**Folding crop-spraying drone, 10 litres**

**Who and why**
- Growers and contractors with small, steep or wet fields that a tractor cannot enter.
- Sold as a specialist's machine through farm dealers, who also repair it. About 100 a year.

**What it is**
- An electric multirotor that carries a tank, pump and nozzles, and folds for transport.

**Goals and targets**
- Payload: 10 litres of spray, 10 kg.
- Take-off mass: 25 kg at most with a full tank.
- Hover: 10 minutes with a full tank, leaving a tenth of the charge.
- Peak lift: at least 1.7 times the loaded weight.
- If any one rotor stops, the full machine must still come down under control.
- Spray: at least 2 litres a minute at 3 bar, released where the downwash carries it into the crop.

**Size**
- Folded: within 850 x 850 mm and 650 mm high, for a pickup bed.
- In flight: within 2.2 m across the turning rotors.

**Handling and service**
- One person folds and unfolds it without tools. Nothing may swing loose on the road.
- The battery changes without tools, and all power can be cut by hand on the ground.
- A dealer can replace a motor or a whole arm with hand tools.

**Loads and environment**
- Survives a 3 g landing with a full tank, also on one skid or nose first.
- Works outdoors in air up to 40 °C, in spray mist and dust, and is rinsed after use.

**Must fit**
- 44.4 V battery packs, which the dealers' chargers serve.
- DIN 61 screw caps on the filler.

The designer's answer:

**What the brief comes to**

A 25 kg limit with 10 kg of spray leaves 15 kg, so I set an empty budget of 14.6 kg with the battery. Thin aluminium does not reach it: I estimate 17.4 kg with cables and hoses, so I size everything for 27.4 kg, or 269 N.

**1. Eight rotors, because one may stop**

- Four: three survivors cannot balance tilt and yaw together.
- Six: after a loss, four must carry 269/4 = 67 N each while the one opposite the loss idles at zero. Larger motors add lift, but no control in that direction.
- Eight, spinning alternately: the three that turn like the lost one carry 45 N each, its two neighbours 50 N, and the far two 18 N.

A rotor gives 65 N at its peak, so eight it is.

**2. Two arms on each of four stubs**

Eight radial arms hinged on a circle of 376 mm radius would have hinges 288 mm apart, but arms 343 mm long. Each folded arm would hit the next hinge. I put four fixed stubs on the diagonals, each with a fork for two 378 mm arms. Folded, two arms lie parallel along each side of a square, 68 mm apart, with their motors at opposite ends.

Open, the closest rotor axes are 544 mm apart. Propellers of 494 mm leave 50 mm between tips.

**3. A fold that carries leads and has no play**

A through bolt would block the leads, and a loop outside would snag. Each arm turns on two short 6 mm pins, one in each cheek of the fork, and the leads run between them on the fold's axis.

A drop-in locking pin needs clearance, which the arm's length multiplies. Instead a collar screws along a barrel on the tube and wedges on a 12° taper on the fork. It takes five turns of 1.5 mm and never leaves its thread.

Peak thrust bends the fold with 65 N x 0.378 m = 24.6 N m. The pins alone would see about 200 MPa, too near the yield of soft stainless steel, so the collar has to share the load. How much it takes when tightened by hand must be worked out, and the fold load-tested, before release.

**4. Stub roots held by pins, not friction**

Two arms at full thrust bend the stub at its outer clamp with 130 N x 0.53 m = 69 N m. That is about 30 MPa in the 40 x 1.5 mm square tube. The moment enters the two plates, 48 mm apart, as 1.44 kN each. M3 bolts could slip under that, so the outer clamps' 4 mm spring pins run on through the plates. With no friction they bear on the plates at 1,440/(4 x 1.7) = 212 MPa and on the stub's 1.5 mm walls at about 300 MPa, against about 386 MPa for 6061-T6.

**5. Direct-drive rotors with folding blades**

| | Needed | Motor gives |
|---|---|---|
| Hover, full, on average | 34 N, 0.8 N m | 1.0 N m rated |
| Peak | 65 N, 1.55 N m at 6,600 rpm | 1.6 N m |

No reducer is needed. Two sealed 8 x 16 x 5 bearings carry the shaft. At peak speed a blade pulls about 1,380 N. Its 8 mm pin is therefore held at both ends, by the 7075 hub and a plate above it. Each controller is bonded under its aluminium motor mount, which cools it.

**6. Battery above, tank below**

A tank over the plates would raise both the filler and the machine. The tank hangs between the legs from four hangers. The battery stands above its low deck in a folded tray and slides out to the front after two straps are opened. The main plug on the right front hanger, as seen from the front, is the isolator.

The tank is rotationally moulded polyethylene, 3 mm thick. Its fixings are blind plugs welded into closed bosses, so none pierces the wall. Moulding shrinkage moves them, so the frame and hangers have 7 mm holes for M4 screws.

**7. Landing gear treated after welding**

Nose first, each front foot takes 134.5 N a g at its outer end, 130 mm from the leg's weld. That is 17.5 N m on 312 mm³, or 56 MPa a g. Soft welds yield near 103 MPa, at 1.8 g. I therefore solution-treat, quench, straighten and age each welded side frame. At 240 MPa it bears 4.3 g.

**8. Spray line**

Tank, meter and pump feed four nozzles under the two left and two right motors, 96 mm below their pods. Four size 015 fans pass 4 x 0.59 = 2.4 l/min at 3 bar; the pump is rated at 3.5.

**9. Leads and hoses**

Two power leads and a signal lead for each motor run inside stub, fork and arm to plugs in the pod. Foam closes each stub round them. Hoses run on ties under the arms, and under the stubs on 5 mm rubber pads that keep them off the latches.

**Making, at 100 machines a year**

- Plates, deck and tank frame: laser-cut 6061. They stay flat and need no tool.
- Stubs, arms, legs and rails: sawn tube, drilled or coped. Skids: tube, bent and then cut to length. Battery tray and arm latches: laser-cut and bent.
- Forks and leg sockets: investment-cast A356. Their angled branches would waste much of a milled block; only seats, holes, threads and tapers are machined.
- Mounts, clamps and hubs: milled. Knuckles, pins, bushes, barrels, collars and nozzle stalks: turned.
- Pod covers and tank hangers: moulded glass-filled nylon, with draft.
- Canopy: vacuum-formed 1.5 mm ASA with 3° of draft.
- Stowage clips: printed PA12. Combs, battery pads, foot sleeves and stub plugs: cut foam.
- Bought: motors, blades, controllers, flight electronics, battery, pump, meter, nozzles, caps, fittings and fasteners.

**Assembly and service**

1. Fit inserts, necks, frame, hangers and pump to the tank.
2. Weld, treat and paint the side frames; slide their legs through the hangers and add the sockets.
3. Screw on the bottom plate. Lay the stubs, with forks and leads, in their pinned clamps; close with the upper clamps and the top plate, and hang the battery tray.
4. Build each arm, draw its leads through and screw in its two pins.
5. Add motor pods, nozzles, latches and hose pads, then power board, flight electronics, canopy and propellers.
6. Slide in the battery, strap it and plug it in; then push on the blade combs.

A pod cover comes off with two screws, and the motor and its controller unplug. An arm leaves its fork with two pins, once its leads and any hose are unplugged and the hose's ties are cut. The power board lifts out through the top plate once the canopy and the controller deck are off.

**Check against the brief**

- Payload: to be tested. The tank takes 10.1 litres at its nominal size; that is only 1% in hand, which 0.4% of extra moulding shrinkage would use up.
- Take-off mass: missed; about 27.4 kg full. A 25 kg limit leaves about 7.6 litres. Carbon in place of the 3 kg of aluminium tubes and plates would save only 3 x (1 - 1.6/2.7) = 1.2 kg. Question to the buyer: are 7.6 litres enough, or may it weigh 28 kg with a larger pack?
- Hover: missed; 0.9 x 710 Wh / (44.4 V x 95 A) is about 9 minutes. At 25 kg it would be 9.1 x (27.4/25)^1.5 = 10.4 minutes; with 10 litres it needs a pack about 15% larger, which adds 0.6 kg: 9.1 x 1.15 x (27.4/28)^1.5 = 10.1 minutes. Mass and current are estimates, so a hover test must confirm that pack. In the same tray it would stand 11 mm taller, so the canopy's hatch must rise as much.
- Peak lift: not shown; about 1.8 is only 6% above the 1.7 asked, on an estimated mass and thrust. Thrust must be measured, also on a low battery. All eight rotors together give 520/269 = 1.93, but the liquid's centre lies 73 mm to the rear, so the rearmost rotors hover at about 36 N and reach their 65 N first.
- One rotor stopped: peak thrust suffices, at about 53 of 65 N with the liquid off centre. But that takes 1.55 x 53/65 = 1.26 N m, above the motor's rated 1.0, so the time it has to come down before a motor overheats must be worked out; control to be tested.
- Spray: the nozzles pass 2.4 l/min at 3 bar, against 2 asked, but the pump's rating names no pressure; its flow at 3 bar and the spread in the downwash to be tested.
- Folded size: met; 748 x 748 x 550 mm, of 850 x 850 x 650.
- Flight size: met; 1,438 + 494 = 1,932 mm, of 2,200.
- Folding without tools: met. Nothing loose on the road: to be tested; clips and latches hold the arms, but a latched pod can move up to 4.8 mm. The blade combs must come off first; left on, they stand in the discs of four rotors. Missed: a guard against that. A cord must join all four, too short for their arms to open while they are on; its length, and a hold that does not tear the foam, are still to be worked out.
- Battery change and isolation by hand: met, with two straps and the main plug. The plug lies inside the ring of rotors, so these must be disarmed by radio and stand still before anyone reaches for it; a label must say so.
- Dealer repair: met, with hand tools.
- 3 g landing: not shown yet. The sums give 4.3 g nose first on the feet. With the nose more than about 11° down the skids' upturned ends touch first, up to 180 mm from the weld, and 134.5 x 0.18 / 312 gives 78 MPa a g, or 3.1 g. Tips 25 mm longer would touch some 200 mm from the weld: 134.5 x 0.2 / 312 gives 86 MPa a g, or only 2.8 g. At 28 kg the 3.1 g falls to 3.0 g, so the tips must be dropped on too. If the bottom plate flexes freely under the sockets, one skid bears only about 3.3 g. Skid walls of 3 mm instead of 2.5 would lift the tips' 3.1 g to 3.4 g. The tank's hangers and welded plugs must still be worked out at 3 g. Drop test needed.
- 40 °C: to be tested. The 24 V converter is the hot spot, at an estimated 145 of 150 °C in 45 °C air.
- Mist, dust and rinsing: to be tested. Two hoses pass under the latches and must be watched for wear. Tied straight to their stubs they would run about 0.3 mm from the rim, and worn through they would squirt pesticide; the pads hold them about 4 mm off.
- 44.4 V packs and DIN 61 caps: met; the pack has 12 cells of 3.7 V, and the filler neck is bought to DIN 61.

**To do next**

1. Try out and draw the comb cord. The model that follows does not have it yet, and its release waits for it.
2. Get the buyer's answer on weight. Release waits for it too, as it settles the battery and the canopy's hatch; the model still has the smaller pack and the lower hatch.
3. Work out the collar's share of the fold's load and load-test the fold. Release waits for this as well.

design.py (build123d, millimetres) builds the pieces and their assembly, and ends with product, the parts list, where each made piece names the folder of its shop programs. Its other words: bodies: what moves as one, the first standing still; joins: how the copies of a body hold; joints: a tree, each at 0 in the pose drawn; stops: copies that meet at the end of a range; cables: drawn only; order: each copy with the way it comes from, and how far; show: about six seconds of the product at work; bends: pressed aside as the other moves; limbs: a latch, tab or flap that bends as part of its piece; yearly: how many are made in a year; spec: the ratings, loads, sizes and flows of such a product; drives: what moves each axis; tools: tool points with their payload; balances: it walks, flies, swims or balances. Part 1 of 4:

FILE: design.py
"""Folding eight-rotor crop sprayer, 10 litres. The skids lie along y; the front is -y."""

import functools
import math

from build123d import *


UP = (Align.CENTER, Align.CENTER, Align.MIN)
DOWN = (Align.CENTER, Align.CENTER, Align.MAX)


def sin(degrees):
    return math.sin(math.radians(degrees))


def cos(degrees):
    return math.cos(math.radians(degrees))


def tan(degrees):
    return math.tan(math.radians(degrees))


# ---------------------------------------------------------------- skeleton
ARM_Z = 472  # plane of the stubs and arms
PIVOT_OUT, PIVOT_ASIDE = 376, 29  # fold axes, along a diagonal and to each side of it
SPREAD = 40  # an open arm against its diagonal
OUTER_FOLD, INNER_FOLD = 87, 103
ARM_LENGTH = 378  # fold axis to rotor axis
STOW_SLANT = 135 - SPREAD - OUTER_FOLD  # folded arms against the side of the square
STOW_HALF = (PIVOT_OUT - PIVOT_ASIDE) * cos(45)  # half the distance between the two fold axes of a side
STOW_GAP = 2 * STOW_HALF * sin(STOW_SLANT)  # between the two folded arms of a side
CLIP_AT = STOW_HALF * cos(STOW_SLANT)
OUTER_BLADES, INNER_BLADES = 1, 15  # stowed blades against their arm
CLEAR = {3: 3.4, 4: 4.5, 5: 5.5}  # clearance holes
PITCH = {3: 0.5, 4: 0.7, 5: 0.8, 6: 1, 8: 1.25}
LEAD_IN = 0.8

# ---------------------------------------------------------------- landing gear
SPLAY = 20
LEG_TOP = 96  # the legs meet the bottom plate at x, y = +-96
LEG_D, LEG_WALL = 20, 1.5
SKID_D, SKID_WALL = 16, 2.5
SKID_STRAIGHT, SKID_BEND_R, SKID_RISE, SKID_TIP = 256, 45, 27, 13  # a longer tip would overload the skid in a steep nose-first landing
SLEEVE_D, SLEEVE_BORE, SLEEVE_FROM, SLEEVE_TO = 26, SKID_D - 1, 130, 236
RAIL_D, RAIL_WALL, RAIL_AT = 16, 1.5, 254  # RAIL_AT and the like: up the leg from the skid
COPE_PLAY = 0.2
VENT_D, LEG_DRAIN_AT = 3, 8  # a hole in the underside vents the rail for welding and heat treatment, and one drains each leg's foot
RAIL_REACH = 5
BRACE_D, BRACE_WALL, BRACE_FLAT, BRACE_EDGE = 12, 1, 22, 7
BRACE_FOOT, BRACE_HEAD, BRACE_OFF = 248, 336, 2  # spacers stand it off the leg and the skid
SPACER_D, SKID_SPACER = 6, BRACE_OFF + (LEG_D - SKID_D) / 2
SOCKET_D, SOCKET_FLOOR, SOCKET_REACH, SOCKET_BOLT = 26, 10, 42, 31
SOCKET_FLANGE, SOCKET_FLANGE_T, SOCKET_BORE = 44, 5, 20.2

# ---------------------------------------------------------------- centre frame
PLATE_T = 2
STUB, STUB_R, STUB_WALL, STUB_FROM = 40, 7, 1.5, 68
CLAMP_W, CLAMP_H, CLAMP_T, CLAMP_BOLT = 58, 23, 10, 24.5
CLAMP_GAP, CLAMP_PLAY = 0.4, 0.25  # a half's take-up, and room at each side, for a tube of 40 +-0.4
STUB_PLUG_AT, STUB_PLUG_T, STUB_PLUG_GRIP, STUB_PLUG_HOLE, LEADS_ASIDE = 105, 10, 1, 7.5, 8  # foam shuts each stub and grips its leads
DOWEL_D, DOWEL_L, DOWEL_HOLE = 4, 8, 4.1  # pins key each stub to its clamps and each pod to its arm
CLAMP_AT = (78, LEG_TOP / cos(45))  # the outer clamps stand over the leg sockets
DOWEL_ENDS = (CLAMP_H, CLAMP_H + PLATE_T)  # the outer clamps' pins go on through both plates and carry the stub's moment in shear
BOTTOM_Z, TOP_Z = ARM_Z - CLAMP_H - PLATE_T, ARM_Z + CLAMP_H  # undersides of the plates
PLATE_SIDE, PLATE_SIDE_HALF, LOBE_HALF, LOBE_FROM, LOBE_TO = 106, 18, 31, 122, 143
LOBE_NOSE, LOBE_NOSE_HALF = 168, 8
POST, POST_AT, POST_TAP = 10, 101.5, 10
STANDOFF_D, STANDOFF_L = 4.2, 10  # self-clinching, M3
BOARD_HALF, BOARD_DIAGONAL, BOARD_T, BOARD_HOLE, BOARD_ROOM = 64, 63, 2, 3.2, 2
BOARD_HOLES = [(x, y) for x in (-20, 20) for y in (-57, 57)]
BOARD_Z = BOTTOM_Z + STANDOFF_L
OUTLET_AT, OUTLET_ASIDE = 42, 8  # the motors' outlets, along a diagonal and to each side
OUTLET_PITCH, OUTLET_PIN = 5, 1.9  # XT30
MODULE_PITCH, MODULE_PIN = 3.96, 1.7  # JST VH
MODULE_PLUG_AT, SIGNAL_PLUG_AT, PUMP_PLUG_AT = (8, -47), (-8, -48), (0, 47)  # three families, so that none fits another's socket
FEED_PADS, FEED_HOLE = ((47, 11), (47, -11)), 8  # battery plus and minus
TERMINAL_D, TERMINAL_H, TERMINAL_THREAD, LUG_T, LUG_BARREL, LUG_FROM, LUG_TO = 12, 10, 6, 2, 7.5, 13, 24  # M6 terminals and 16 mm2 lugs
DECK_L, DECK_W, DECK_ARM, DECK_AT = 74, 58, 12, 51
DECK_HOLES = [(x, y) for x in (-DECK_AT, DECK_AT) for y in (-DECK_AT, DECK_AT)]
DECK_Z = TOP_Z + STANDOFF_L
MAIN_PLUG, MAIN_AXIS, MAIN_MOUTH, MAIN_SOCKET_L, MAIN_PLUG_L, MAIN_EAR = (32, 15), (16, 12.5), -19, 24, 16, 3  # the yellow connector on the right front hanger
LEAD_HOLE, LEAD_HOLES = 16, [(40, 95), (95, 17), (95, -17)]  # the pump's and the battery's leads pass with their plugs and lugs on

# ---------------------------------------------------------------- battery tray
BATTERY = (146, 185, 75)  # it stands in a tray under the bottom plate, and slides out to the front
TRAY_T, TRAY_R, TRAY_H, TRAY_Y = 1.5, 1.5, 111.5, -1.5  # the pack's top stays 27 under the clamp bolts
BUMPER, BUMPER_AT, BUMPER_PLAY, TRIM, TRIM_T = (14, 64, 2), 45, 0.5, (72, 5), 1.5  # foam and an edge trim keep the pack off the metal
TRAY_SIDE, TRAY_END = (size / 2 + BUMPER[2] + BUMPER_PLAY for size in BATTERY[:2])
TRAY_RIM, TRAY_POST, TRAY_POST_W, TRAY_TAB, TRAY_SCREW = 16, 53, 18, 16, 10  # a post at each end of each side
TRAY_STAY_FOOT, TRAY_STAY_HEAD, TRAY_STAY_TAB, TRAY_STAY_SCREW = 51, 17, 12.5, 7.8  # two stays at the rear: the end stop, and a brace against sway
TRAY_LIP_W, TRAY_LIP_H, TRAY_WINDOW, TRAY_EAR = 80, 9.5, (108, 134), (4, 6)  # the pack lifts over the lip
TRAY_SCREWS = [*((i * (TRAY_SIDE + TRAY_SCREW), j * TRAY_POST) for i in (-1, 1) for j in (-1, 1)), *((i * TRAY_STAY_HEAD, TRAY_END + TRAY_STAY_SCREW) for i in (-1, 1))]
TRAY_NUTS = [(x, y + TRAY_Y) for x, y in TRAY_SCREWS]  # in the bottom plate
TRAY_Z = BOTTOM_Z - TRAY_H
PAD = (140, 180, 3)
STRAP_W, STRAP_T, STRAP_AT = 20, 1.5, 74  # round the pack and the tray's floor

# ---------------------------------------------------------------- canopy
CANOPY_TOP, CANOPY_RIM, CANOPY_WALL, CANOPY_DRAFT = 550, 401, 1.5, 3
CANOPY_TIP, CANOPY_WAIST, WAIST_R = 203, 113.5, 150  # at the rim
CROWN_R, CROWN_ANGLE, LOBE_R = 200, 24, 340  # the dome, and the hollow sweep from it to the lobes
CANOPY_CORNER, CANOPY_CREASE = 11, 8
NOTCH_W, NOTCH_R = STUB + 2, 5
HATCH_W, HATCH_H = BATTERY[0] + 10, 24  # the battery's way out, under the front arms
GROMMET_HOLE, GROMMET_LIP = 6, 1.5
LAMP_D, LAMP_ANGLE = 10, 23

# ---------------------------------------------------------------- fork and fold hinge
TUBE_D, TUBE_WALL, TUBE_FROM, TUBE_TO = 30, 1.5, 20, ARM_LENGTH - 34
FORK_H, FORK_GAP, FORK_TRUNK, FORK_TRUNK_HALF = 40, 30.4, 31, 22.9  # the trunk's side stops the inner arm
FORK_PLUG, FORK_PLUG_L, FORK_BORE, FORK_BORE_H, FORK_SCREW = 36.5, 30, 31, 27.6, 15
CHEEK_R, CHEEK_TO, WINDOW_FROM, WINDOW_TO, CROTCH_R = 13, 18, -16, 7, 9
SHELL_D, SHELL_TO, SHELL_LIP = 38, 46, 6
TAPER_L, TAPER_ANGLE = 6, 12  # the end of the shell, which the collar wedges on
STUB_TO = PIVOT_OUT - FORK_TRUNK
PIN_D, PIN_PLAY, PIN_HEAD, PIN_HEAD_T, PIN_KEY, PIN_KEY_PLAY, PIN_KEY_DEPTH = 6, 0.03, 14, 2.5, 5, 0.06, 4  # a short pin in each cheek leaves the fold's axis free for the leads
PIN_THREAD, PIN_PITCH, PIN_RELIEF, PIN_RELIEF_W, PIN_END_PLAY = 10, 1, 8.4, 1.5, 0.04  # M10 x 1
PIN_BOSS, PIN_SEAT = 16, 22  # the bosses' faces set the arm's height
BUSH_D, BUSH_L, BUSH_FLANGE, BUSH_FLANGE_T, BUSH_BORE, BUSH_GRIP = 8, 4.5, 12, 1.5, 6.08, 0.05  # pressed in, the bore closes to 6.05
EAR_HALF = 13.2  # with its bushes the knuckle is 1 narrower than the cast gap
EAR_NOSE, EAR_ROOT, EAR_GAP, EAR_SLOT = 8, 10, 16, 16.4
SPIGOT_D, SPIGOT_TO, SPIGOT_BORE, KNUCKLE_STEP, LINER_BORE = 26.7, 86, 23, 22, 14
BARREL_AT, BARREL_L, BARREL_BORE = SHELL_TO + 1, 14, 30.3  # bonded on the arm, just beyond the shell
THREAD_D, THREAD_PITCH, RELIEF_W, RELIEF_D = 35, 1.5, 3, 35.4  # M35 x 1.5, on the barrel and in the collar
COLLAR_D, COLLAR_L, COLLAR_GRIP, COLLAR_NECK = 42, 28, 22, 36
COLLAR_MOUTH, COLLAR_DEPTH, COLLAR_BORE = TAPER_L + 2, 23, 30.8  # its taper seats 2 before anything else could meet
COLLAR_AT = SHELL_TO + 1.5  # run back, clear of the shell
COLLAR_TRAVEL = COLLAR_AT - SHELL_TO + TAPER_L
O_RING, GLAND_AT, GLAND_W, GLAND_D = 1.5, 25.5, 2, 32.4  # squeezed by a fifth on the tube, it keeps the collar from shaking loose
CROSS_BOLT = COLLAR_AT + COLLAR_L + 4  # its head keeps the collar
LATCH_T, LATCH_W, LATCH_FLAT, LATCH_LIP, LATCH_RAMP, LATCH_BEND_R = 0.6, 16, 11, 10, 30, 3  # a leaf under the stub holds the folded inner arms
LATCH_WINDOW, LATCH_PLAY = (12, 11), 0.2  # along and across the peg's way, and the room behind the peg: it drops in wherever the cast fork stops the arm
LATCH_CORNER, LATCH_EDGE = 3, 0.2  # a thumb presses the lips: their corners are cut round, and the leaf's rim is brushed round
LATCH_RIVETS, RIVET_D, RIVET_HOLE = (-8, 8), 3.2, 3.3

# ---------------------------------------------------------------- motor pod and propeller
POD_D, POD_WALL, POD_TOP, POD_CEILING, POD_DEPTH = 70, 2, 18, 2, 19.5
POD_FLOOR, POD_DOWEL, POD_DRAIN, POD_DRAIN_AT = 3, -50, 3, 25
PEG_D, PEG_H = 7, 3.5  # the drain's spout, which the arm's latch catches
NECK_TO, NECK_HALF, NECK_BLOCK, NECK_EAR, NECK_FILLET = 62, 22.5, 36, 7, 6
NECK_WAIST, NECK_COVE = 16, 6.5
POD_SCREWS = [(x, y) for x in (-56, -43) for y in (-19, 19)]
POD_CLAMP_L, POD_CLAMP_WALL, POD_CLAMP_EAR, POD_CLAMP_COVE, POD_GAP, POD_SPOT = 25, 2.5, 7, 5.5, 0.3, 6  # the screws close the gap on the tube
COVER_DRAFT, COVER_EDGE, COVER_SADDLE = 1.5, 5, TUBE_D + 0.4
COVER_SCREWS, COVER_BOSS, COVER_SEAT, COVER_WELL, COVER_TAP = [(0, -28.5), (0, 28.5)], 8, 3, 6.4, 9
PHASE_HOLE, PHASE_HOLE_AT = 10, 25
MOTOR_D, MOTOR_H, MOTOR_BASE, MOTOR_BASE_T, MOTOR_PCD = 68, 22, 56, 4, 44
STATOR_D, STATOR_STACK, BEARING = 60, 12, (8, 16, 5)
MOTOR_SEAT, MOTOR_SEAT_Z, MOTOR_SEAT_T, MOTOR_STUD, HUB_PCD = 26, MOTOR_H + 2, 7.5, 5.96, 18  # the bell's pilot centres the hub, and four M3 hold it
ESC, ESC_AT = (42, 22, 11), -4
BLADE_PIVOT, BLADE_ROOT_R, BLADE_ROOT_T, BLADE_NECK, BLADE_BORE = 19, 8, 7.5, 15, 8.1
BLADE_PIN, BLADE_PIN_GRIP, BLADE_PIN_HEAD, BLADE_PIN_HEAD_T, BLADE_THREAD, BLADE_TAP, WAVE_T = 8, 0.03, 10, 1, 5, 10, 0.5  # in double shear: 110 MPa at most under a blade's 1380 N
BLADE_ROWS = [  # distance from the pivot, chord, thickness, pitch angle
    (12, 15, 6.6, 0), (26, 21, 6, 11), (42, 35, 5, 19), (60, 43, 4.5, 19), (85, 43, 4, 16), (115, 39, 3.5, 13),
    (145, 35, 3, 11), (175, 30, 2.5, 9), (200, 24, 2, 8), (218, 18, 1.6, 7), (228, 9, 1.2, 7)]
BLADE_PAST = 2.5  # a folded blade goes this much further, to the hub's post
HUB_T, HUB_END_R, HUB_POST, HUB_POST_R, HUB_COVE, HUB_BORE = 5, BLADE_ROOT_R, (26, 21), 2, 2.8, 6
HUB_H = HUB_T + BLADE_ROOT_T + WAVE_T
STALK_D, STALK_L, STALK_FLANGE, STALK_FLANGE_T = 17, 96, 30, 4
STALK_THREAD, STALK_TAP, STALK_WASHER_T, NOZZLE_THREAD, NOZZLE_STUD, NOZZLE_TAP = 5, 16, 1.5, 8, 16, 22
CLIP_W, CLIP_WALL, CLIP_WEB, CLIP_EAR, CLIP_SLIT, CLIP_SCREW = 16, 2.4, 10, 3.5, 2, TUBE_D / 2 + 7
JAW_T, JAW_BACK, JAW_WRAP, JAW_PINCH = 0.7, 5, 122, 0.2
JAW_SEAT = TUBE_D / 2 + JAW_BACK - STOW_GAP / 2
TAPPING_PILOT = 2.3
CUP_FROM, CUP_TO, CUP_FLOOR, CUP_TOP, CUP_WALL = 6, 26, 18, 30, 2  # the comb's socket on the clip
CUP_LIP, CUP_LIP_H, COMB_SQUEEZE, COMB_BARB = 1.5, 3, 1.5, 2  # the stem is squeezed a side, and its barbs catch under the cup's lips
COMB_T, COMB_TOP, COMB_PEG, COMB_TIP = 25, 71, 9, 39  # firm closed-cell EVA, 100 kg/m3
COMB_SLOTS, COMB_CEILING = ((-73, 3), (29, 111)), 55

# ---------------------------------------------------------------- tank
TANK_HALF, TANK_FRONT, TANK_REAR, TANK_WALL, TANK_DRAFT, TANK_EDGE, TANK_HOLLOW = 144, -164, 240, 3, 2, 9, 6
TANK_FLOOR, TANK_PARTING, TANK_DECK, TANK_CROWN = 105, 180, 196, 338  # it takes 10.1 litres
TANK_FRONT_CUT, TANK_REAR_CUT = (54, 46), (52, 80)  # cut corners: across, along
GROOVE_R, GROOVE_DEPTH = 36, 11  # down the middle of the front
TANK_SLOPES = {"front": (-84, 20), "side": (70, 32), "rear": (70, 20)}  # where the floor starts to rise, and its angle
HUMP_FROM = 128  # the raised filler end
SHOULDER_AT, SHOULDER, SHOULDER_H, SHOULDER_DRAFT = 108, (42, 128), 30, 12
FILLER_AT, FILLER_D, FILLER_H, FILLER_HOLE, FILLER_PITCH = 183, 60, 22, 54, 6  # DIN 61 neck
DRAIN_D, DRAIN_H, DRAIN_HOLE, DRAIN_PITCH = 40, 12, 30, 2  # M40 x 2 neck
NECK_FLANGE_T, NECK_WALL = 3, 4
INSERT_D, INSERT_L, INSERT_TAP = 16, 12, 10.5  # blind, and spin-welded into closed bosses: no fixing pierces the wall
INSERT_THREAD, FLOAT_HOLE = 4, 7  # the tank's shrinkage moves its inserts: each screw floats 1.5 a side in frame and hanger, and 0.75 in the pump's foot
INSERT_SCREW, WIDE_WASHER, PLAIN_WASHER = 12, (12, 1), (9, 0.8)  # ISO 10644 screws with captive washers, ISO 10673 L and N; the head is wider than the hole
FRAME_T, FRAME_BAR, FRAME_HALF, FRAME_RAIL, FRAME_FRONT, FRAME_MIDDLE, FRAME_REAR = 3, 14, 96, 60, -108, 70, 112
FRAME_HOLES = [(x, y) for x in (-FRAME_RAIL, FRAME_RAIL) for y in (FRAME_FRONT, FRAME_REAR - 7)]
HANGER_AT, HANGER_D, HANGER_L, HANGER_W, HANGER_WALL = 287, 26, 26, 34, 3
HANGER_SCREW, HANGER_FOOT, HANGER_KNEE, HANGER_DRAFT, HANGER_ACCESS = 116, (102, 140), 236, 1, 13
HANGER_COVE, HANGER_WINDOW = 1.4, 18  # half a wall rounds the web's roots; the washer floats in the window
PUMP_AT, PUMP_AXIS, PUMP_D, PUMP_HOLES = 120, 25, 40, [(x, y) for x in (-30, 30) for y in (-27, 27)]
PUMP_PORT, PORT_THREAD, METER_L = 44, 16.66, 44  # G3/8

SKID_Z = SLEEVE_D / 2
SKID_X = LEG_TOP + (BOTTOM_Z - SKID_Z) * tan(SPLAY)
LEG_SPAN = (BOTTOM_Z - SKID_Z) / cos(SPLAY)  # skid to bottom plate
LEG_LENGTH = LEG_SPAN - SOCKET_FLOOR
BRACE_SPAN = math.hypot(BRACE_FOOT - LEG_TOP, BRACE_HEAD)
HANGER_X, HANGER_Z = SKID_X - HANGER_AT * sin(SPLAY), SKID_Z + HANGER_AT * cos(SPLAY)
FORK_PLUG_END = -FORK_TRUNK - FORK_PLUG_L
SQUARE = [(-1, -1), (1, -1), (1, 1), (-1, 1)]
SOCKET_HOLES = [(i * CLAMP_BOLT * cos(45), j * CLAMP_BOLT * cos(45)) for i, j in SQUARE]
MOTOR_HOLES = [(i * MOTOR_PCD / 2 * cos(45), j * MOTOR_PCD / 2 * cos(45)) for i, j in SQUARE]
HUB_HOLES = [(i * HUB_PCD / 2 * cos(45), j * HUB_PCD / 2 * cos(45)) for i, j in SQUARE]
DIAGONALS = [Rot(0, 0, 45 + 90 * k) for k in range(4)]
SIDES = [Rot(0, 0, 90 * k) for k in range(4)]
BRANCHES = {s: Pos(0, s * PIVOT_ASIDE) * Rot(0, 0, s * SPREAD) for s in (-1, 1)}  # on the fork: x along an open arm
ALONG_X = Rot(0, 90, 0)
ALONG_Y = Rot(-90, 0, 0)
FLIP = Rot(180, 0, 0)
TANK_BELLY = Pos(0, TANK_SLOPES["rear"][0], TANK_FLOOR) * Rot(TANK_SLOPES["rear"][1], 0, 0) * Pos(0, PUMP_AT) * Rot(0, 180, 0)
INSERTS = [*(Pos(x, y, TANK_DECK) for x, y in FRAME_HOLES), *(TANK_BELLY * Pos(x, y) for x, y in PUMP_HOLES),
           *(Pos(i * HANGER_SCREW, j * LEG_TOP, TANK_DECK) for i, j in SQUARE)]  # for the frame, the pump and the hangers
FILLER_SEAT, DRAIN_SEAT = Pos(0, FILLER_AT, TANK_CROWN), Pos(0, 0, TANK_FLOOR) * FLIP
TANK_HOLES = [(FILLER_HOLE, FILLER_SEAT), (DRAIN_HOLE, DRAIN_SEAT)]
POST_BORE = Pos(CANOPY_WAIST - (ARM_Z - CANOPY_RIM) * tan(CANOPY_DRAFT) - POST_AT, 0) * Rot(0, 90 - CANOPY_DRAFT, 0)
GROMMETS = [side * Pos(POST_AT, 0, ARM_Z) * POST_BORE for side in SIDES]
LAMP = Pos(0, 0, CANOPY_TOP - CROWN_R) * Rot(LAMP_ANGLE, 0, 0) * Pos(0, 0, CROWN_R)
FOLDED_PEG = Rot(0, 0, 90) * Pos(PIVOT_OUT, 0) * BRANCHES[-1] * Rot(0, 0, -INNER_FOLD) * Pos(ARM_LENGTH + POD_DRAIN_AT, 0)  # an inner arm's peg, seen from the next stub
LATCH_AT, LATCH_REACH, LATCH_OPENS = FOLDED_PEG.position.X, FOLDED_PEG.position.Y, 180 - SPREAD - INNER_FOLD  # and the way in which the peg leaves


def spots(turns, *points):
    """The points, turned to each diagonal or side."""
    return [tuple((turn * Pos(*p)).position)[:2] for turn in turns for p in points]


def rod(d, start, end, mode=Mode.ADD, at=Location()):
    """A cylinder along the z of at, from start to end."""
    with Locations(at * Pos(0, 0, start)):
        Cylinder(d / 2, end - start, align=UP, mode=mode)


def bore(d, start, end, at=Location()):
    rod(d, start, end, Mode.SUBTRACT, at)


def block(xs, ys, zs, mode=Mode.ADD):
    """A box between two x, two y and two z."""
    with Locations(tuple(sum(pair) / 2 for pair in (xs, ys, zs))):
        Box(*(abs(b - a) for a, b in (xs, ys, zs)), mode=mode)


def half_section(points, plane=Plane.XZ):
    """A closed outline to revolve or extrude."""
    with BuildSketch(plane) as sketch:
        with BuildLine():
            Polyline(*points, close=True)
        make_face()
    return sketch.sketch


# ================================================================ centre frame
CLAMP_HOLES = spots(DIAGONALS, *[(u, s * CLAMP_BOLT) for u in CLAMP_AT for s in (-1, 1)])
PLATE_DOWELS = spots(DIAGONALS, (CLAMP_AT[1], 0))
POST_HOLES = spots(SIDES, (POST_AT, 0))
SOCKET_SCREWS = spots(DIAGONALS, (CLAMP_AT[1] - CLAMP_BOLT, 0), (CLAMP_AT[1] + CLAMP_BOLT, 0))


def plate_outline(nose):
    """Four lobes on a square; the bottom plate's lobes run on to a nose over the leg sockets."""
    lobe = [(LOBE_FROM, -LOBE_HALF), (LOBE_TO, -LOBE_HALF), *([(LOBE_NOSE, -LOBE_NOSE_HALF)] if nose else [])]
    lobe += [(u, -v) for u, v in reversed(lobe)]
    side = [(PLATE_SIDE, -PLATE_SIDE_HALF), (PLATE_SIDE, PLATE_SIDE_HALF)]
    with BuildSketch() as outline:
        Polygon(*[p for a, b in zip(SIDES, DIAGONALS) for p in spots([a], *side) + spots([b], *lobe)], align=None)
        fillet(outline.vertices(), 5)
    return outline.sketch


def board_outline(room=0, corner=0):
    with BuildSketch() as outline:
        Rectangle(2 * (BOARD_HALF + room), 2 * (BOARD_HALF + room))
        Rectangle(2 * (BOARD_DIAGONAL + room), 2 * (BOARD_DIAGONAL + room), rotation=45, mode=Mode.INTERSECT)
        if corner:
            fillet(outline.vertices(), corner)
    return outline.sketch


def make_bottom_plate():
    with BuildPart() as plate:
        with BuildSketch():
            add(plate_outline(nose=True))
            with Locations(*CLAMP_HOLES, *POST_HOLES, *SOCKET_SCREWS):
                Circle(CLEAR[3] / 2, mode=Mode.SUBTRACT)
            with Locations(*PLATE_DOWELS):
                Circle(DOWEL_HOLE / 2, mode=Mode.SUBTRACT)
            with Locations(*BOARD_HOLES, *TRAY_NUTS):
                Circle(STANDOFF_D / 2, mode=Mode.SUBTRACT)
            with Locations(*LEAD_HOLES):
                Circle(LEAD_HOLE / 2, mode=Mode.SUBTRACT)
        extrude(amount=PLATE_T)
    return plate.part


def make_top_plate():
    with BuildPart() as plate:
        with BuildSketch():
            add(plate_outline(nose=False))
            with Locations(*CLAMP_HOLES, *POST_HOLES):
                Circle(CLEAR[3] / 2, mode=Mode.SUBTRACT)
            with Locations(*PLATE_DOWELS):
                Circle(DOWEL_HOLE / 2, mode=Mode.SUBTRACT)
            with Locations(*DECK_HOLES):
                Circle(STANDOFF_D / 2, mode=Mode.SUBTRACT)
            add(board_outline(BOARD_ROOM, corner=8), mode=Mode.SUBTRACT)  # the power board lifts out through it
            with PolarLocations(107, 4, 45):
                RectangleRounded(38, 40, 10, mode=Mode.SUBTRACT)  # lightening
        extrude(amount=PLATE_T)
    return plate.part


def make_controller_deck():
    with BuildPart() as deck:
        with BuildSketch() as outline:
            Rectangle(DECK_L, DECK_W)
            for turn in (-45, 45):
                SlotCenterToCenter(2 * DECK_AT / cos(45), DECK_ARM, rotation=turn)
            fillet(outline.vertices().filter_by(lambda v: abs(v.Y) < DECK_W / 2 + 1), 4)
            RectangleRounded(DECK_L - 28, DECK_W - 28, 6, mode=Mode.SUBTRACT)
            with Locations(*DECK_HOLES):
                Circle(CLEAR[3] / 2, mode=Mode.SUBTRACT)
        extrude(amount=PLATE_T)
    return deck.part


def clamp_outline():
    """Half a clamp; y runs from the stub's axis to the plate."""
    with BuildSketch() as outline:
        with Locations((0, (CLAMP_H + CLAMP_GAP) / 2)):
            Rectangle(CLAMP_W, CLAMP_H - CLAMP_GAP)
        RectangleRounded(STUB + 2 * CLAMP_PLAY, STUB, STUB_R - 0.5, mode=Mode.SUBTRACT)
        chamfer(outline.vertices().group_by(Axis.Y)[0].sort_by(Axis.X)[1:3], LEAD_IN)
    return outline.sketch


def make_root_clamp():
    with BuildPart() as clamp:
        extrude(clamp_outline(), amount=CLAMP_T)
        for s in (-1, 1):
            bore(CLEAR[3], 0, CLAMP_H, Pos(s * CLAMP_BOLT, 0, CLAMP_T / 2) * ALONG_Y)
        bore(DOWEL_D, 0, CLAMP_H, Pos(0, 0, CLAMP_T / 2) * ALONG_Y)
    return clamp.part


def make_canopy_post():
    with BuildPart() as post:
        Box(POST, POST, 2 * CLAMP_H)
        for turn in (0, 180):
            bore(3, CLAMP_H - POST_TAP, CLAMP_H, Rot(turn, 0, 0))
        bore(4, -2 * POST, 0, POST_BORE)  # square to the canopy's skirt
    return post.part


def make_stub():
    with BuildPart() as stub:
        with BuildSketch(Plane.YZ.offset(STUB_FROM)):
            RectangleRounded(STUB, STUB, STUB_R)
            RectangleRounded(STUB - 2 * STUB_WALL, STUB - 2 * STUB_WALL, STUB_R - STUB_WALL, mode=Mode.SUBTRACT)
        extrude(amount=STUB_TO - STUB_FROM)
        bore(CLEAR[4], -STUB, STUB, Pos(STUB_TO - FORK_SCREW, 0))
        for u in CLAMP_AT:
            bore(DOWEL_HOLE, -STUB, STUB, Pos(u, 0))
        for v in LATCH_RIVETS:  # all four stubs are alike; on the two without a latch these holes drain
            bore(RIVET_HOLE, -STUB, 0, Pos(LATCH_AT, v))
    return stub.part


def make_stub_plug():
    size = STUB - 2 * STUB_WALL + STUB_PLUG_GRIP
    with BuildPart() as plug:
        with BuildSketch():
            RectangleRounded(size, size, STUB_R - STUB_WALL)
            with GridLocations(2 * LEADS_ASIDE, 0, 2, 1):
                Circle(STUB_PLUG_HOLE / 2, mode=Mode.SUBTRACT)
        extrude(amount=STUB_PLUG_T)
    return plug.part


LATCH_ENDS = [Pos(0, s * LATCH_REACH) * Rot(0, 0, s * LATCH_OPENS) for s in (-1, 1)]  # on a peg: x the way in which it leaves


def latch_tongue(length, corner=LATCH_CORNER):
    with BuildSketch() as tongue:
        Rectangle(length, LATCH_W, align=(Align.MIN, Align.CENTER))
        if corner:
            fillet(tongue.vertices().group_by(Axis.X)[-1], corner)
    return tongue.sketch


def latch_outline(beyond, corner=0):
    """The leaf lies across the stub, and each end turns toward its peg's way out."""
    with BuildSketch() as outline:
        SlotCenterToCenter(2 * LATCH_REACH, LATCH_W, rotation=90)
        with Locations(*LATCH_ENDS):
            Rectangle(LATCH_W, LATCH_W, align=(Align.MIN, Align.CENTER), mode=Mode.SUBTRACT)
            add(latch_tongue(LATCH_FLAT + beyond, corner))
            with Locations((-PEG_D / 2 - LATCH_PLAY, 0)):
                RectangleRounded(*LATCH_WINDOW, PEG_D / 2, align=(Align.MIN, Align.CENTER), mode=Mode.SUBTRACT)
        with Locations(*[(0, v) for v in LATCH_RIVETS]):
            Circle(RIVET_HOLE / 2, mode=Mode.SUBTRACT)
    return outline.sketch


def make_arm_latch():
    """Its top is at z = 0. A closing arm's peg rides up a lip and drops into the window; a thumb on the lip lets it go."""
    with BuildPart() as latch:
        extrude(latch_outline(0), amount=-LATCH_T)
        for end in LATCH_ENDS:
            bend = end * Pos(LATCH_FLAT, 0, -LATCH_T - LATCH_BEND_R)
            with BuildSketch(Plane(bend * Pos(0, 0, LATCH_BEND_R + LATCH_T / 2) * ALONG_X)):
                Rectangle(LATCH_T, LATCH_W)
            revolve(axis=Axis(bend.position, Plane(bend).y_dir), revolution_arc=LATCH_RAMP)
            with BuildSketch(Plane(bend * Rot(0, LATCH_RAMP, 0) * Pos(0, 0, LATCH_BEND_R))):
                add(latch_tongue(LATCH_LIP))
            extrude(amount=LATCH_T)
        rim = [e for f in latch.faces() for e in f.outer_wire().edges() if e.length > 2 * LATCH_T and not e.is_closed and is_sharp(latch.part, e)]
        fillet(rim, LATCH_EDGE)
    return latch.part


def make_power_board():
    with BuildPart() as board:
        with BuildSketch():
            add(board_outline())
            with Locations(*BOARD_HOLES):
                Circle(BOARD_HOLE / 2, mode=Mode.SUBTRACT)
            with Locations(*FEED_PADS):
                Circle(FEED_HOLE / 2, mode=Mode.SUBTRACT)
            with Locations(*spots(OUTLETS, (0, -OUTLET_PITCH / 2), (0, OUTLET_PITCH / 2))):
                Circle(OUTLET_PIN / 2, mode=Mode.SUBTRACT)
            with Locations(MODULE_PLUG_AT):
                with GridLocations(MODULE_PITCH, 0, 2, 1):
                    Circle(MODULE_PIN / 2, mode=Mode.SUBTRACT)
        extrude(amount=BOARD_T)
    return board.part


def tray_floor():
    """The flat between the four bends; ears at its corners keep the straps on."""
    half, end = BATTERY[0] / 2 - 0.5, TRAY_END - TRAY_R
    with BuildSketch() as floor:
        Rectangle(2 * half, 2 * end)
        Rectangle(2 * (TRAY_SIDE - TRAY_R), 2 * TRAY_POST + TRAY_POST_W)
        with GridLocations(0, 2 * end - TRAY_EAR[1], 1, 2):
            RectangleRounded(2 * (half + TRAY_EAR[0]), TRAY_EAR[1], 2)
        RectangleRounded(*TRAY_WINDOW, 10, mode=Mode.SUBTRACT)
    return floor.sketch


def tray_side(top):
    """A rim with two posts, x along the wall and y up it."""
    with BuildSketch() as wall:
        with Locations((0, -TRAY_R)):
            Rectangle(2 * TRAY_POST + TRAY_POST_W, top + TRAY_R, align=(Align.CENTER, Align.MIN))
        with Locations((0, TRAY_RIM)):
            RectangleRounded(2 * TRAY_POST - TRAY_POST_W, 2 * top, 10, align=(Align.CENTER, Align.MIN), mode=Mode.SUBTRACT)
    return wall.sketch


def tray_rear(top):
    """Two stays that lean toward each other."""
    stay = [(TRAY_STAY_FOOT, -TRAY_R), (TRAY_STAY_FOOT, TRAY_LIP_H), (TRAY_STAY_HEAD, TRAY_H - TRAY_LIP_H), (TRAY_STAY_HEAD, top)]
    with BuildSketch() as wall:
        for s in (-1, 1):
            Polygon(*[(s * x + TRAY_POST_W / 2, y) for x, y in stay], *[(s * x - TRAY_POST_W / 2, y) for x, y in reversed(stay)], align=None)
    return wall.sketch


def tray_lip(top):
    with BuildSketch() as wall:
        RectangleRounded(TRAY_LIP_W, 2 * top, 3)
    return wall.sketch


TRAY_WALLS = [(SIDES[0], TRAY_SIDE, tray_side, TRAY_TAB), (SIDES[2], TRAY_SIDE, tray_side, TRAY_TAB), (SIDES[1], TRAY_END, tray_rear, TRAY_STAY_TAB)]  # its side, inner face, outline, tab


def tray_section(inner, tab):
    """A wall's section: out of the floor, up, and out again under the bottom plate."""
    outer = inner + TRAY_T
    bends = [((outer, 0), TRAY_R + TRAY_T), ((outer, TRAY_H - TRAY_T), TRAY_R), ((inner, TRAY_H), TRAY_R + TRAY_T), ((inner, TRAY_T), TRAY_R)]
    corners = [corner for corner, _ in bends]
    with BuildSketch() as section:
        Polygon((inner - 2 * TRAY_R, 0), *corners[:2], (inner + tab, TRAY_H - TRAY_T), (inner + tab, TRAY_H), *corners[2:], (inner - 2 * TRAY_R, TRAY_T), align=None)
        for corner, radius in bends:
            fillet(section.vertices().sort_by_distance(corner)[0], radius)
    return Plane.XZ * section.sketch


def make_battery_tray():
    """Its underside is at z = 0."""
    walls = [(side, inner, outline(TRAY_H), tab) for side, inner, outline, tab in TRAY_WALLS] + [(SIDES[3], TRAY_END, tray_lip(TRAY_LIP_H), TRAY_TAB)]
    with BuildPart() as tray:
        extrude(tray_floor(), amount=TRAY_T)
        for side, inner, outline, tab in walls:
            with BuildPart(mode=Mode.PRIVATE) as wall:
                extrude(tray_section(inner, tab), amount=TRAY_END, both=True)
                extrude(Plane.YZ.offset(inner) * outline, amount=2 * TRAY_TAB, both=True, mode=Mode.INTERSECT)
            add(side * wall.part)
        for x, y in TRAY_SCREWS:
            bore(CLEAR[3], TRAY_H - TRAY_T, TRAY_H, Pos(x, y))
    return tray.part


def make_battery_pad():
    with BuildPart() as pad:
        with BuildSketch():
            RectangleRounded(PAD[0], PAD[1], 6)
            RectangleRounded(*TRAY_WINDOW, 10, mode=Mode.SUBTRACT)
        extrude(amount=PAD[2])
    return pad.part


@functools.cache
def canopy_body(inset):
    """The canopy as a solid, or the room inside it."""
    foot = CANOPY_RIM - 2 * bool(inset)
    spread, height = (CANOPY_RIM - foot) * tan(CANOPY_DRAFT) - inset, CANOPY_TOP - foot + 10
    with BuildPart() as body:
        with BuildSketch(Plane.XY.offset(foot)):
            Rectangle(2 * (CANOPY_TIP + spread), 2 * (CANOPY_TIP + spread), rotation=45)
        extrude(amount=height, taper=CANOPY_DRAFT)
        with Locations((0, 0, foot)):
            with PolarLocations(CANOPY_WAIST + WAIST_R, 4):  # the hollow sides between the lobes
                Cone(WAIST_R - spread, WAIST_R - spread + height * tan(CANOPY_DRAFT), height, align=UP, mode=Mode.SUBTRACT)
        fillet(body.edges().filter_by(lambda e: e.bounding_box().size.Z > 100), CANOPY_CORNER - inset)
        with BuildSketch(Plane.XZ):
            with BuildLine():
                centre = Vector(0, CANOPY_TOP - CROWN_R)
                crown = CenterArc(centre, CROWN_R - inset, 90, -CROWN_ANGLE)
                sweep_centre = centre + Vector(sin(CROWN_ANGLE), cos(CROWN_ANGLE)) * (CROWN_R + LOBE_R)
                lobe = CenterArc(sweep_centre, LOBE_R + inset, 270 - CROWN_ANGLE, CROWN_ANGLE)
                Polyline(lobe @ 1, (260, (lobe @ 1).Y), (260, foot - 10), (0, foot - 10), crown @ 0)
            make_face()
        revolve(axis=Axis.Z, mode=Mode.INTERSECT)
        skirt = body.faces().filter_by(lambda f: f.bounding_box().min.Z < foot + 1)
        fillet([e for f in skirt for e in f.edges() if e.bounding_box().min.Z > ARM_Z], CANOPY_CREASE - inset)
    return body.part


def make_canopy():
    with BuildPart() as canopy:
        add(canopy_body(0))
        add(canopy_body(CANOPY_WALL), mode=Mode.SUBTRACT)
        with BuildSketch(*[Plane(turn * Plane.YZ.offset(CANOPY_TIP - 25).location) for turn in DIAGONALS]):
            with Locations((0, ARM_Z + NOTCH_W / 2)):
                RectangleRounded(NOTCH_W, 120, NOTCH_R, align=(Align.CENTER, Align.MAX))
        extrude(amount=40, mode=Mode.SUBTRACT)
        with BuildSketch(Plane.XZ.offset(CANOPY_WAIST - 10)):
            with Locations((0, CANOPY_RIM)):
                RectangleRounded(HATCH_W, 2 * HATCH_H, NOTCH_R)
        extrude(amount=40, mode=Mode.SUBTRACT)
        for place in GROMMETS:
            bore(GROMMET_HOLE, -5, 5, place)
        bore(LAMP_D, -5, 5, LAMP)
    return canopy.part


# ================================================================ fork and arm
@functools.cache
def fork_window(s):
    """The room that one arm swings in, open to its folding side."""
    with BuildPart() as room:
        half, far = FORK_GAP / 2, 4 * SHELL_TO
        corners = [(WINDOW_FROM, -half), (WINDOW_TO, -half), (WINDOW_TO + half * tan(SPREAD), 0), (far, 0), (far, far), (WINDOW_FROM, far)]
        extrude(half_section([(x, s * y) for x, y in corners], Plane.XY), amount=half, both=True)
        rod(FORK_GAP, 0, far, at=ALONG_X)
    return BRANCHES[s] * room.part


@functools.cache
def fork_passage():
    """The cables' way through the plug and the trunk."""
    with BuildPart() as room:
        with BuildSketch(Plane.YZ.offset(FORK_PLUG_END - 40)):
            RectangleRounded(FORK_BORE, FORK_BORE_H, 3)
        extrude(amount=42 - FORK_PLUG_END)
    return room.part


@functools.cache
def fork_body(stock=0):
    """The fork's outside; stock lies on the shells' ends and the bosses of the casting."""
    with BuildPart() as body:
        back = -FORK_H / 2
        corners = [(-FORK_TRUNK, FORK_TRUNK_HALF), (-CHEEK_R - 1, FORK_TRUNK_HALF), *spots([BRANCHES[1]], (-6, CHEEK_R), (CHEEK_TO, CHEEK_R), (CHEEK_TO, back), (-7, back))]
        with BuildSketch() as plan:
            Polygon(*[(x, -y) for x, y in corners], *reversed(corners), align=None)
            for (x, y), radius in zip(corners, (3, 3, 10, 6, 3, CROTCH_R)):
                fillet([plan.vertices().sort_by_distance((x, s * y))[0] for s in (-1, 1)], radius)
        extrude(amount=FORK_H / 2, both=True)
        fillet(body.edges().filter_by(lambda e: abs(e.center().Z) > FORK_H / 2 - 0.1), 1.5)
        with BuildSketch(Plane.YZ.offset(-FORK_TRUNK)):
            RectangleRounded(FORK_PLUG, FORK_PLUG, STUB_R - STUB_WALL)
        extrude(amount=-FORK_PLUG_L)
        chamfer(body.edges().group_by(Axis.X)[0], LEAD_IN)
        for s, branch in BRANCHES.items():
            rod(PIN_BOSS, -PIN_SEAT - stock, PIN_SEAT + stock, at=branch)
            with BuildPart(mode=Mode.PRIVATE) as shell:
                rod(SHELL_D, CHEEK_TO, SHELL_TO + stock, at=ALONG_X)
                block((CHEEK_TO, SHELL_TO + 5), (s * SHELL_LIP, s * SHELL_D), (-SHELL_D, SHELL_D), Mode.SUBTRACT)
            add(branch * shell.part)
    return body.part


def taper(along):
    """The radius of the shell's taper, this far from its wide end."""
    return SHELL_D / 2 - along * tan(TAPER_ANGLE)


def make_fork():
    with BuildPart() as fork:
        add(fork_body())
        add([fork_passage(), fork_window(-1), fork_window(1)], mode=Mode.SUBTRACT)
        for branch in BRANCHES.values():
            bore(PIN_THREAD, -FORK_H, FORK_H, branch)  # tapped through both cheeks in line
            waste = [(SHELL_TO - TAPER_L - 2, taper(-2)), (SHELL_TO, taper(TAPER_L)), (SHELL_TO, taper(-2))]
            revolve(half_section(waste, Plane(branch)), Axis(branch.position, Plane(branch).x_dir), mode=Mode.SUBTRACT)
        bore(4, -FORK_H, FORK_H, Pos(-FORK_TRUNK - FORK_SCREW, 0))
    return fork.part


KNUCKLE_OUTSIDE = [(-EAR_NOSE, TUBE_D / 2 - 1.5), (1.5 - EAR_NOSE, TUBE_D / 2), (TUBE_FROM, TUBE_D / 2), (TUBE_FROM, SPIGOT_D / 2),
                   (SPIGOT_TO - 0.5, SPIGOT_D / 2), (SPIGOT_TO, SPIGOT_D / 2 - 0.5)]


def make_knuckle():
    with BuildPart() as knuckle:
        inside = [(SPIGOT_TO, SPIGOT_BORE / 2), (KNUCKLE_STEP, SPIGOT_BORE / 2), (KNUCKLE_STEP, EAR_GAP / 2), (-EAR_NOSE, EAR_GAP / 2)]
        revolve(half_section(KNUCKLE_OUTSIDE + inside, Plane.XY), Axis.X)
        across = (-TUBE_D, TUBE_D)
        block((-EAR_NOSE, EAR_ROOT), across, (-EAR_SLOT / 2, EAR_SLOT / 2), Mode.SUBTRACT)  # the cables pass between the ears
        block((-EAR_NOSE, EAR_ROOT), across, (EAR_HALF, TUBE_D), Mode.SUBTRACT)
        block((-EAR_NOSE, EAR_ROOT), across, (-TUBE_D, -EAR_HALF), Mode.SUBTRACT)
        bore(BUSH_D, -TUBE_D, TUBE_D)
        bore(CLEAR[4], -TUBE_D, TUBE_D, Pos(CROSS_BOLT, 0))
    return knuckle.part


BUSH_OUTSIDE = [(BUSH_FLANGE / 2, 0), (BUSH_FLANGE / 2, BUSH_FLANGE_T), ((BUSH_D + BUSH_GRIP) / 2, BUSH_FLANGE_T),
                ((BUSH_D + BUSH_GRIP) / 2, BUSH_FLANGE_T + BUSH_L - 0.5), (BUSH_D / 2 - 0.2, BUSH_FLANGE_T + BUSH_L)]


def make_pivot_bush():
    with BuildPart() as bush:
        revolve(half_section([(BUSH_BORE / 2, 0), *BUSH_OUTSIDE, (BUSH_BORE / 2, BUSH_FLANGE_T + BUSH_L)]), Axis.Z)
    return bush.part


PIN_SHOULDER = PIN_SEAT - EAR_HALF - BUSH_FLANGE_T - PIN_END_PLAY  # under the head; the bush's flange runs on it
PIN_L, PIN_JOURNAL = PIN_SHOULDER + BUSH_FLANGE_T + BUSH_L, (PIN_D - PIN_PLAY) / 2
PIN_SHANK = [(PIN_JOURNAL - 0.5, -PIN_L), (PIN_JOURNAL, 0.5 - PIN_L), (PIN_JOURNAL, -PIN_SHOULDER), (PIN_THREAD / 2 - 0.6, -PIN_SHOULDER), (PIN_THREAD / 2, 0.6 - PIN_SHOULDER)]


def make_pivot_pin():
    """Screwed into a cheek up to its head, with threadlocker."""
    relief = [(PIN_THREAD / 2, -PIN_RELIEF_W), (PIN_RELIEF / 2, -PIN_RELIEF_W), (PIN_RELIEF / 2, 0)]
    with BuildPart() as pin:
        revolve(half_section([(0, -PIN_L), *PIN_SHANK, *relief, (PIN_HEAD / 2, 0), (PIN_HEAD / 2, PIN_HEAD_T), (0, PIN_HEAD_T)]), Axis.Z)
        chamfer(pin.edges().sort_by(Axis.Z)[-1], 0.5)
        bore(PIN_KEY, PIN_HEAD_T - PIN_KEY_DEPTH - 1, PIN_HEAD_T)
        with BuildSketch(Plane.XY.offset(PIN_HEAD_T)):
            RegularPolygon((PIN_KEY + PIN_KEY_PLAY) / 2, 6, major_radius=False)  # for an ISO 2936 key
        extrude(amount=-PIN_KEY_DEPTH, mode=Mode.SUBTRACT)
    return pin.part


BARREL_OUTSIDE = [(THREAD_D / 2, 0), (THREAD_D / 2, BARREL_L - 1), (THREAD_D / 2 - 1, BARREL_L)]


def make_lock_barrel():
    with BuildPart() as barrel:
        revolve(half_section([(BARREL_BORE / 2, 0), *BARREL_OUTSIDE, (BARREL_BORE / 2, BARREL_L)]), Axis.Z)
    return barrel.part

COLLAR_OUTSIDE = [(COLLAR_D / 2 - 0.5, 0), (COLLAR_D / 2, 0.5), (COLLAR_D / 2, COLLAR_GRIP), (COLLAR_NECK / 2, COLLAR_GRIP + 3.5),
                  (COLLAR_NECK / 2, COLLAR_L - 0.5), (COLLAR_NECK / 2 - 0.5, COLLAR_L)]
COLLAR_TAPER = [(SHELL_D / 2, 0), (THREAD_D / 2, (SHELL_D - THREAD_D) / 2 / tan(TAPER_ANGLE))]


def make_lock_collar():
    """Screwed along the arm's barrel, it wedges on the fork's shell and draws the knuckle against its pins: no play is left."""
    inside = [*COLLAR_TAPER, (THREAD_D / 2, COLLAR_DEPTH), (COLLAR_BORE / 2, COLLAR_DEPTH), (COLLAR_BORE / 2, COLLAR_L)]
    with BuildPart() as collar:
        revolve(half_section([*COLLAR_OUTSIDE, *reversed(inside)]), Axis.Z)
        bore(RELIEF_D, COLLAR_DEPTH - RELIEF_W, COLLAR_DEPTH)
        bore(GLAND_D, GLAND_AT - GLAND_W / 2, GLAND_AT + GLAND_W / 2)
    return collar.part


def make_arm_tube():
    with BuildPart() as tube:
        rod(TUBE_D, TUBE_FROM, TUBE_TO, at=ALONG_X)
        bore(TUBE_D - 2 * TUBE_WALL, TUBE_FROM, TUBE_TO, ALONG_X)
        bore(CLEAR[4], -TUBE_D, TUBE_D, Pos(CROSS_BOLT, 0))
        bore(DOWEL_HOLE, 0, TUBE_D, Pos(ARM_LENGTH + POD_DOWEL, 0))
    return tube.part


def pod_outline():
    """The round pod with the neck that grips the tube."""
    with BuildSketch() as outline:
        Circle(POD_D / 2)
        Rectangle(NECK_TO, 2 * NECK_HALF, align=(Align.MAX, Align.CENTER))
        fillet(outline.vertices().filter_by(lambda v: -NECK_TO + 1 < v.X < -1), NECK_FILLET)
        fillet(outline.vertices().group_by(Axis.X)[0], 3)
    return outline.sketch


def pod_room():
    """The controller's room, with a boss for each of the cover's screws."""
    with BuildSketch() as outline:
        Circle(POD_D / 2 - POD_WALL)
        with Locations(*[(x, y + math.copysign(COVER_BOSS / 2, y)) for x, y in COVER_SCREWS]):
            Circle(COVER_BOSS, mode=Mode.SUBTRACT)
        fillet(outline.vertices().filter_by(lambda v: abs(v.Y) > 1 and abs(v.X) > 1), NECK_COVE)
    return outline.sketch


def make_motor_mount():
    with BuildPart() as mount:
        extrude(pod_outline(), amount=POD_TOP)
        with BuildSketch(Plane.YZ.offset(-NECK_TO)):  # the neck is stepped down to its two ears
            for s in (-1, 1):
                with Locations((s * (NECK_HALF + 4), POD_TOP + 4)):
                    RectangleRounded(2 * (NECK_HALF + 4 - NECK_WAIST), 2 * (POD_TOP + 4 - NECK_EAR), NECK_COVE)
        extrude(amount=NECK_TO - NECK_BLOCK, mode=Mode.SUBTRACT)
        extrude(pod_room(), amount=POD_TOP - POD_CEILING, mode=Mode.SUBTRACT)
        bore(TUBE_D, -NECK_TO, -POD_D / 2 + 8, ALONG_X)
        with BuildSketch(Plane.XY.offset(POD_TOP)):
            with Locations(*MOTOR_HOLES):
                Circle(CLEAR[4] / 2)
            with Locations((PHASE_HOLE_AT, 0)):
                Circle(PHASE_HOLE / 2)
        extrude(amount=-POD_CEILING, mode=Mode.SUBTRACT)
        for x, y in POD_SCREWS:
            bore(3, 0, POD_TOP, Pos(x, y))
        for x, y in COVER_SCREWS:
            bore(3, 0, COVER_TAP, Pos(x, y))
        bore(DOWEL_D, 0, POD_TOP, Pos(POD_DOWEL, 0))
    return mount.part


def pod_clamp_outline():
    """The lower half of the pod's clamp, round the tube's axis."""
    with BuildSketch() as outline:
        Circle(TUBE_D / 2 + POD_CLAMP_WALL)
        Rectangle(2 * NECK_HALF, 2 * (POD_GAP + POD_CLAMP_EAR))
        fillet(outline.vertices().filter_by(lambda v: abs(v.X) < NECK_HALF - 1), POD_CLAMP_COVE)
        Circle(TUBE_D / 2, mode=Mode.SUBTRACT)
        with Locations((0, -POD_GAP)):
            Rectangle(POD_D, POD_D, align=(Align.CENTER, Align.MIN), mode=Mode.SUBTRACT)
    return outline.sketch


def make_pod_clamp():
    with BuildPart() as clamp:
        extrude(Plane.YZ.offset(-NECK_TO) * pod_clamp_outline(), amount=POD_CLAMP_L, dir=(1, 0, 0))
        for x, y in POD_SCREWS:
            bore(CLEAR[3], -TUBE_D, 0, Pos(x, y))
            bore(POD_SPOT, -TUBE_D, -POD_GAP - POD_CLAMP_EAR, Pos(x, y))
    return clamp.part


def cover_cup(inset):
    """The cup of the pod cover, or the room in it, which leaves a tower for each screw."""
    r, floor = POD_D / 2 - inset, POD_FLOOR * bool(inset) - POD_DEPTH
    with BuildPart() as cup:
        with Locations((0, 0, floor)):
            Cone(r + floor * tan(COVER_DRAFT), r, -floor, align=UP)
        fillet(cup.edges().sort_by(Axis.Z)[0], COVER_EDGE - inset)
        if inset:
            with Locations(*COVER_SCREWS):
                Cone(COVER_WELL / 2 + inset - floor * tan(COVER_DRAFT), COVER_WELL / 2 + inset, -floor, align=DOWN, mode=Mode.SUBTRACT)
    return cup.part


def make_pod_cover():
    """It carries none of the lift, and comes off by its own two screws."""
    with BuildPart() as cover:
        add(cover_cup(0))
        with Locations((POD_DRAIN_AT, 0, -POD_DEPTH)):
            Cone(PEG_D / 2 - PEG_H * tan(COVER_DRAFT), PEG_D / 2, PEG_H, align=DOWN)
        fillet(cover.edges().sort_by(Axis.Z)[0], 0.5)
        add(cover_cup(POD_WALL), mode=Mode.SUBTRACT)
        bore(COVER_SADDLE, -NECK_TO, -POD_D / 2 + 10, ALONG_X)
        for x, y in COVER_SCREWS:
            bore(CLEAR[3], -POD_DEPTH, 0, Pos(x, y))
            with Locations((x, y, -COVER_SEAT)):
                Cone(COVER_WELL / 2 + POD_DEPTH * tan(1), COVER_WELL / 2, POD_DEPTH, align=DOWN, mode=Mode.SUBTRACT)  # room for the screw's head
        bore(CLEAR[5], -POD_DEPTH, 0)  # takes the nozzle stalk
        bore(POD_DRAIN, -POD_DEPTH - PEG_H, 0, Pos(POD_DRAIN_AT, 0))
    return cover.part


def hub_post():
    with BuildSketch() as outline:
        RectangleRounded(*HUB_POST, HUB_POST_R)
    return outline.sketch


def hub_outline():
    with BuildSketch() as outline:
        SlotCenterToCenter(2 * BLADE_PIVOT, 2 * HUB_END_R, rotation=90)
        add(hub_post())
        fillet(outline.vertices().filter_by(lambda v: abs(abs(v.X) - HUB_END_R) + abs(abs(v.Y) - HUB_POST[1] / 2) < 0.01), HUB_COVE)
    return outline.sketch


def make_hub():
    with BuildPart() as hub:
        extrude(hub_outline(), amount=HUB_T)
        extrude(hub_post(), amount=HUB_H)
        bore(HUB_BORE, 0, HUB_H)
        for x, y in HUB_HOLES:
            bore(CLEAR[3], 0, HUB_H, Pos(x, y))
        for s in (-1, 1):
            bore(BLADE_PIN, 0, HUB_T, Pos(0, s * BLADE_PIVOT))
    return hub.part


def make_hub_plate():
    with BuildPart() as plate:
        with BuildSketch():
            add(hub_outline())
            with Locations(*HUB_HOLES):
                Circle(CLEAR[3] / 2, mode=Mode.SUBTRACT)
            with GridLocations(0, 2 * BLADE_PIVOT, 1, 2):
                Circle(BLADE_PIN / 2, mode=Mode.SUBTRACT)
        extrude(amount=PLATE_T)
    return plate.part


BLADE_PIN_L = HUB_H + PLATE_T
BLADE_PIN_OUTSIDE = [((BLADE_PIN - PIN_PLAY) / 2 - 0.4, BLADE_PIN_L), ((BLADE_PIN - PIN_PLAY) / 2, BLADE_PIN_L - 0.4), ((BLADE_PIN - PIN_PLAY) / 2, HUB_T),
                     ((BLADE_PIN + BLADE_PIN_GRIP) / 2, HUB_T - 0.3), ((BLADE_PIN + BLADE_PIN_GRIP) / 2, 0), (BLADE_PIN_HEAD / 2, 0), (BLADE_PIN_HEAD / 2, -BLADE_PIN_HEAD_T)]


def make_blade_pin():
    """Pressed into the hub from below; the hub plate props its top, and its screw carries no shear."""
    with BuildPart() as pin:
        revolve(half_section([(0, BLADE_PIN_L), *BLADE_PIN_OUTSIDE, (0, -BLADE_PIN_HEAD_T)]), Axis.Z)
        bore(BLADE_THREAD - PITCH[BLADE_THREAD], -BLADE_PIN_HEAD_T, BLADE_PIN_L)
        bore(BLADE_THREAD, BLADE_PIN_L - BLADE_TAP, BLADE_PIN_L)
    return pin.part


STALK_OUTSIDE = [(STALK_D / 2 - 0.5, -STALK_L), (STALK_D / 2, 0.5 - STALK_L), (STALK_D / 2, -2 * STALK_FLANGE_T - 2), (STALK_FLANGE / 2, -STALK_FLANGE_T), (STALK_FLANGE / 2, 0)]


def make_nozzle_stalk():
    with BuildPart() as stalk:
        revolve(half_section([(0, -STALK_L), *STALK_OUTSIDE, (0, 0)]), Axis.Z)
        bore(STALK_THREAD, -STALK_TAP, 0)
        bore(NOZZLE_THREAD, -STALK_L, NOZZLE_TAP - STALK_L)
    return stalk.part


def make_stowage_clip():
    """x along the arms; the ring grips the inner arm at +y, and the web carries the jaw for the outer arm at -y."""
    r, inner = TUBE_D / 2, STOW_GAP / 2
    with BuildPart() as clip:
        with BuildSketch(Plane.YZ):
            with Locations((JAW_SEAT, 0)):
                Rectangle(inner - JAW_SEAT, CLIP_WEB, align=(Align.MIN, Align.CENTER))
            with Locations((inner, 0)):
                Circle(r + CLIP_WALL)
                Rectangle(CLIP_SCREW + 5, 2 * CLIP_EAR + CLIP_SLIT, align=(Align.MIN, Align.CENTER))
            with Locations(((CUP_FROM + CUP_TO) / 2, 0)):
                Rectangle(CUP_TO - CUP_FROM - 6, CUP_FLOOR, align=(Align.CENTER, Align.MIN))
            with Locations((inner, 0)):
                Circle(r, mode=Mode.SUBTRACT)
                Rectangle(2 * r, CLIP_SLIT, align=(Align.MIN, Align.CENTER), mode=Mode.SUBTRACT)
            with Locations((CUP_FROM + 1, 0)):
                RectangleRounded(18, CLIP_WEB - 2 * CLIP_WALL, 2, mode=Mode.SUBTRACT)
        extrude(amount=CLIP_W / 2, both=True)
        block((-COMB_T / 2 - CUP_WALL, COMB_T / 2 + CUP_WALL), (CUP_FROM - CUP_WALL, CUP_TO + CUP_WALL), (CUP_FLOOR - CUP_WALL, CUP_TOP))
        block((-COMB_T / 2, COMB_T / 2), (CUP_FROM, CUP_TO), (CUP_FLOOR, CUP_TOP - CUP_LIP_H), Mode.SUBTRACT)
        block((-COMB_T / 2, COMB_T / 2), (CUP_FROM + CUP_LIP, CUP_TO - CUP_LIP), (CUP_FLOOR, CUP_TOP), Mode.SUBTRACT)
        bore(CLEAR[3], -10, 10, Pos(0, inner + CLIP_SCREW))
        bore(TAPPING_PILOT, JAW_SEAT, CUP_FROM, ALONG_Y)
    return clip.part
